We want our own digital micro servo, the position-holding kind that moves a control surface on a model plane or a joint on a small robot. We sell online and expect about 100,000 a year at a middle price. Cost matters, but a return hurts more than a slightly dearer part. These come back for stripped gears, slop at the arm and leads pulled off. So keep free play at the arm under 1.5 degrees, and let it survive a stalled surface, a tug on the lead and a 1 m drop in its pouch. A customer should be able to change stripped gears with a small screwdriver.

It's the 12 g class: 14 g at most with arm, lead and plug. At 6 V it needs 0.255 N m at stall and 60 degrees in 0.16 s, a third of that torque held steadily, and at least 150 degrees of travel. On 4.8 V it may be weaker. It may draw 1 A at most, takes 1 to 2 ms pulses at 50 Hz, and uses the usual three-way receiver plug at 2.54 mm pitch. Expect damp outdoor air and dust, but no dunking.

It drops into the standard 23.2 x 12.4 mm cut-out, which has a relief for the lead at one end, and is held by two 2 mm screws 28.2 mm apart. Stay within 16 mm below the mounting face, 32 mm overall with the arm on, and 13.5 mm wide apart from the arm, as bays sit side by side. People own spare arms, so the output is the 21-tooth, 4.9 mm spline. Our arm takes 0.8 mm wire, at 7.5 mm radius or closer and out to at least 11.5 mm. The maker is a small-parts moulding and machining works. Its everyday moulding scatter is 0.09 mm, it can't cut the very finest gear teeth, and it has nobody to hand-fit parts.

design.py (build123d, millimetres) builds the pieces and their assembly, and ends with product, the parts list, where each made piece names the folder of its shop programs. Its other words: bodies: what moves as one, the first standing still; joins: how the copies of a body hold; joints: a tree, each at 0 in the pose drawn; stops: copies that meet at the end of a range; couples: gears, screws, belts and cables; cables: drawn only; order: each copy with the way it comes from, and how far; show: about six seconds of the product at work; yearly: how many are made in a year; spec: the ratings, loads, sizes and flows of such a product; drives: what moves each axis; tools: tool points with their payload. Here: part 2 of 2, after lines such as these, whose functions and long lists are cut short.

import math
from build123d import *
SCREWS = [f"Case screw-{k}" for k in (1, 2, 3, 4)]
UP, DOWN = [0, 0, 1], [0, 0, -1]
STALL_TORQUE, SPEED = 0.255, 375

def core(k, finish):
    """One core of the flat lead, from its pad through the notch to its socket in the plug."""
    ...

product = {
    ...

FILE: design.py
    # Supply rail: 4.8 to 6 V, 1 A at most, from the receiver through the plug (3 A) and the red and black cores (28 AWG) to pads J1.
    # Logic rail: 3.3 V, 5 mA, from regulator U3 on the board.
    # Motor: 0.7 A at stall, from H-bridge U2 (1.8 A); its two tags are soldered through the board.
    # Potentiometer: across 3.3 V, wiper to an analogue input of controller U1; its three legs are soldered through the board.
    # Command: pulses of 1 to 2 ms at 50 Hz on the white core, through R1 to U1, which keeps 5 degrees short of each stop.
    # There is no brake, fan or stop button: the host cuts the supply.
    "cables": [core(-1, "black plastic"), core(0, "#d8242e plastic"), core(1, "white plastic")],
    "order": [
        {"put": ["Middle case-1"]},
        {"group": "deck", "steps": [{"put": ["Gear deck-1"]}, {"put": ["Potentiometer body-1", "Potentiometer shaft-1"], "from": DOWN, "travel": 14}]},
        {"put": ["@deck"], "from": UP, "travel": 15},
        {"group": "motor", "steps": [{"put": ["Motor can-1", "Motor end cap-1", "Motor bush-1", "Motor rotor-1"]}, {"put": ["Motor pinion-1"], "from": UP, "travel": 5}]},
        {"put": ["@motor"], "from": DOWN, "travel": 16},
        {"put": ["Control board-1"], "from": DOWN, "travel": 5},
        {"put": ["Plug-1"], "from": UP, "travel": 6},  # comes with the board, on the lead that was soldered to it before
        {"put": ["Short pin-1", "Middle pin-1"], "from": UP, "travel": 14},
        {"put": ["Second gear-1"], "from": UP, "travel": 12},
        {"put": ["First gear-1"], "from": UP, "travel": 12},
        {"put": ["Third gear-1"], "from": UP, "travel": 12},
        {"put": ["Fourth gear-1"], "from": UP, "travel": 12},
        {"group": "output shaft", "steps": [{"put": ["Output gear-1"]}, {"put": ["Bearing inner ring-1", "Bearing outer ring-1"], "from": UP, "travel": 8}]},
        {"put": ["@output shaft"], "from": UP, "travel": 10},
        {"put": ["Top cover-1"], "from": UP, "travel": 16},
        {"put": ["Bottom cover-1"], "from": DOWN, "travel": 6},
        {"put": SCREWS, "from": DOWN, "travel": 18},
        {"put": ["Horn-1"], "from": UP, "travel": 6},
        {"put": ["Horn screw-1"], "from": UP, "travel": 7},
    ],
    "show": [
        {"move": {"output": 85}, "seconds": 1.2},
        {"move": {"output": -85}, "seconds": 2},
        {"move": {"output": 45}, "seconds": 1.2},
        {"move": {"output": -30}, "seconds": 0.8},
        {"move": {"output": 0}, "seconds": 0.8},
    ],
    "spec": {"grams": 12.5, "volts": 6, "watts": 4.2, "loads": [{"joint": "output", "newton_metres": STALL_TORQUE}]},
}
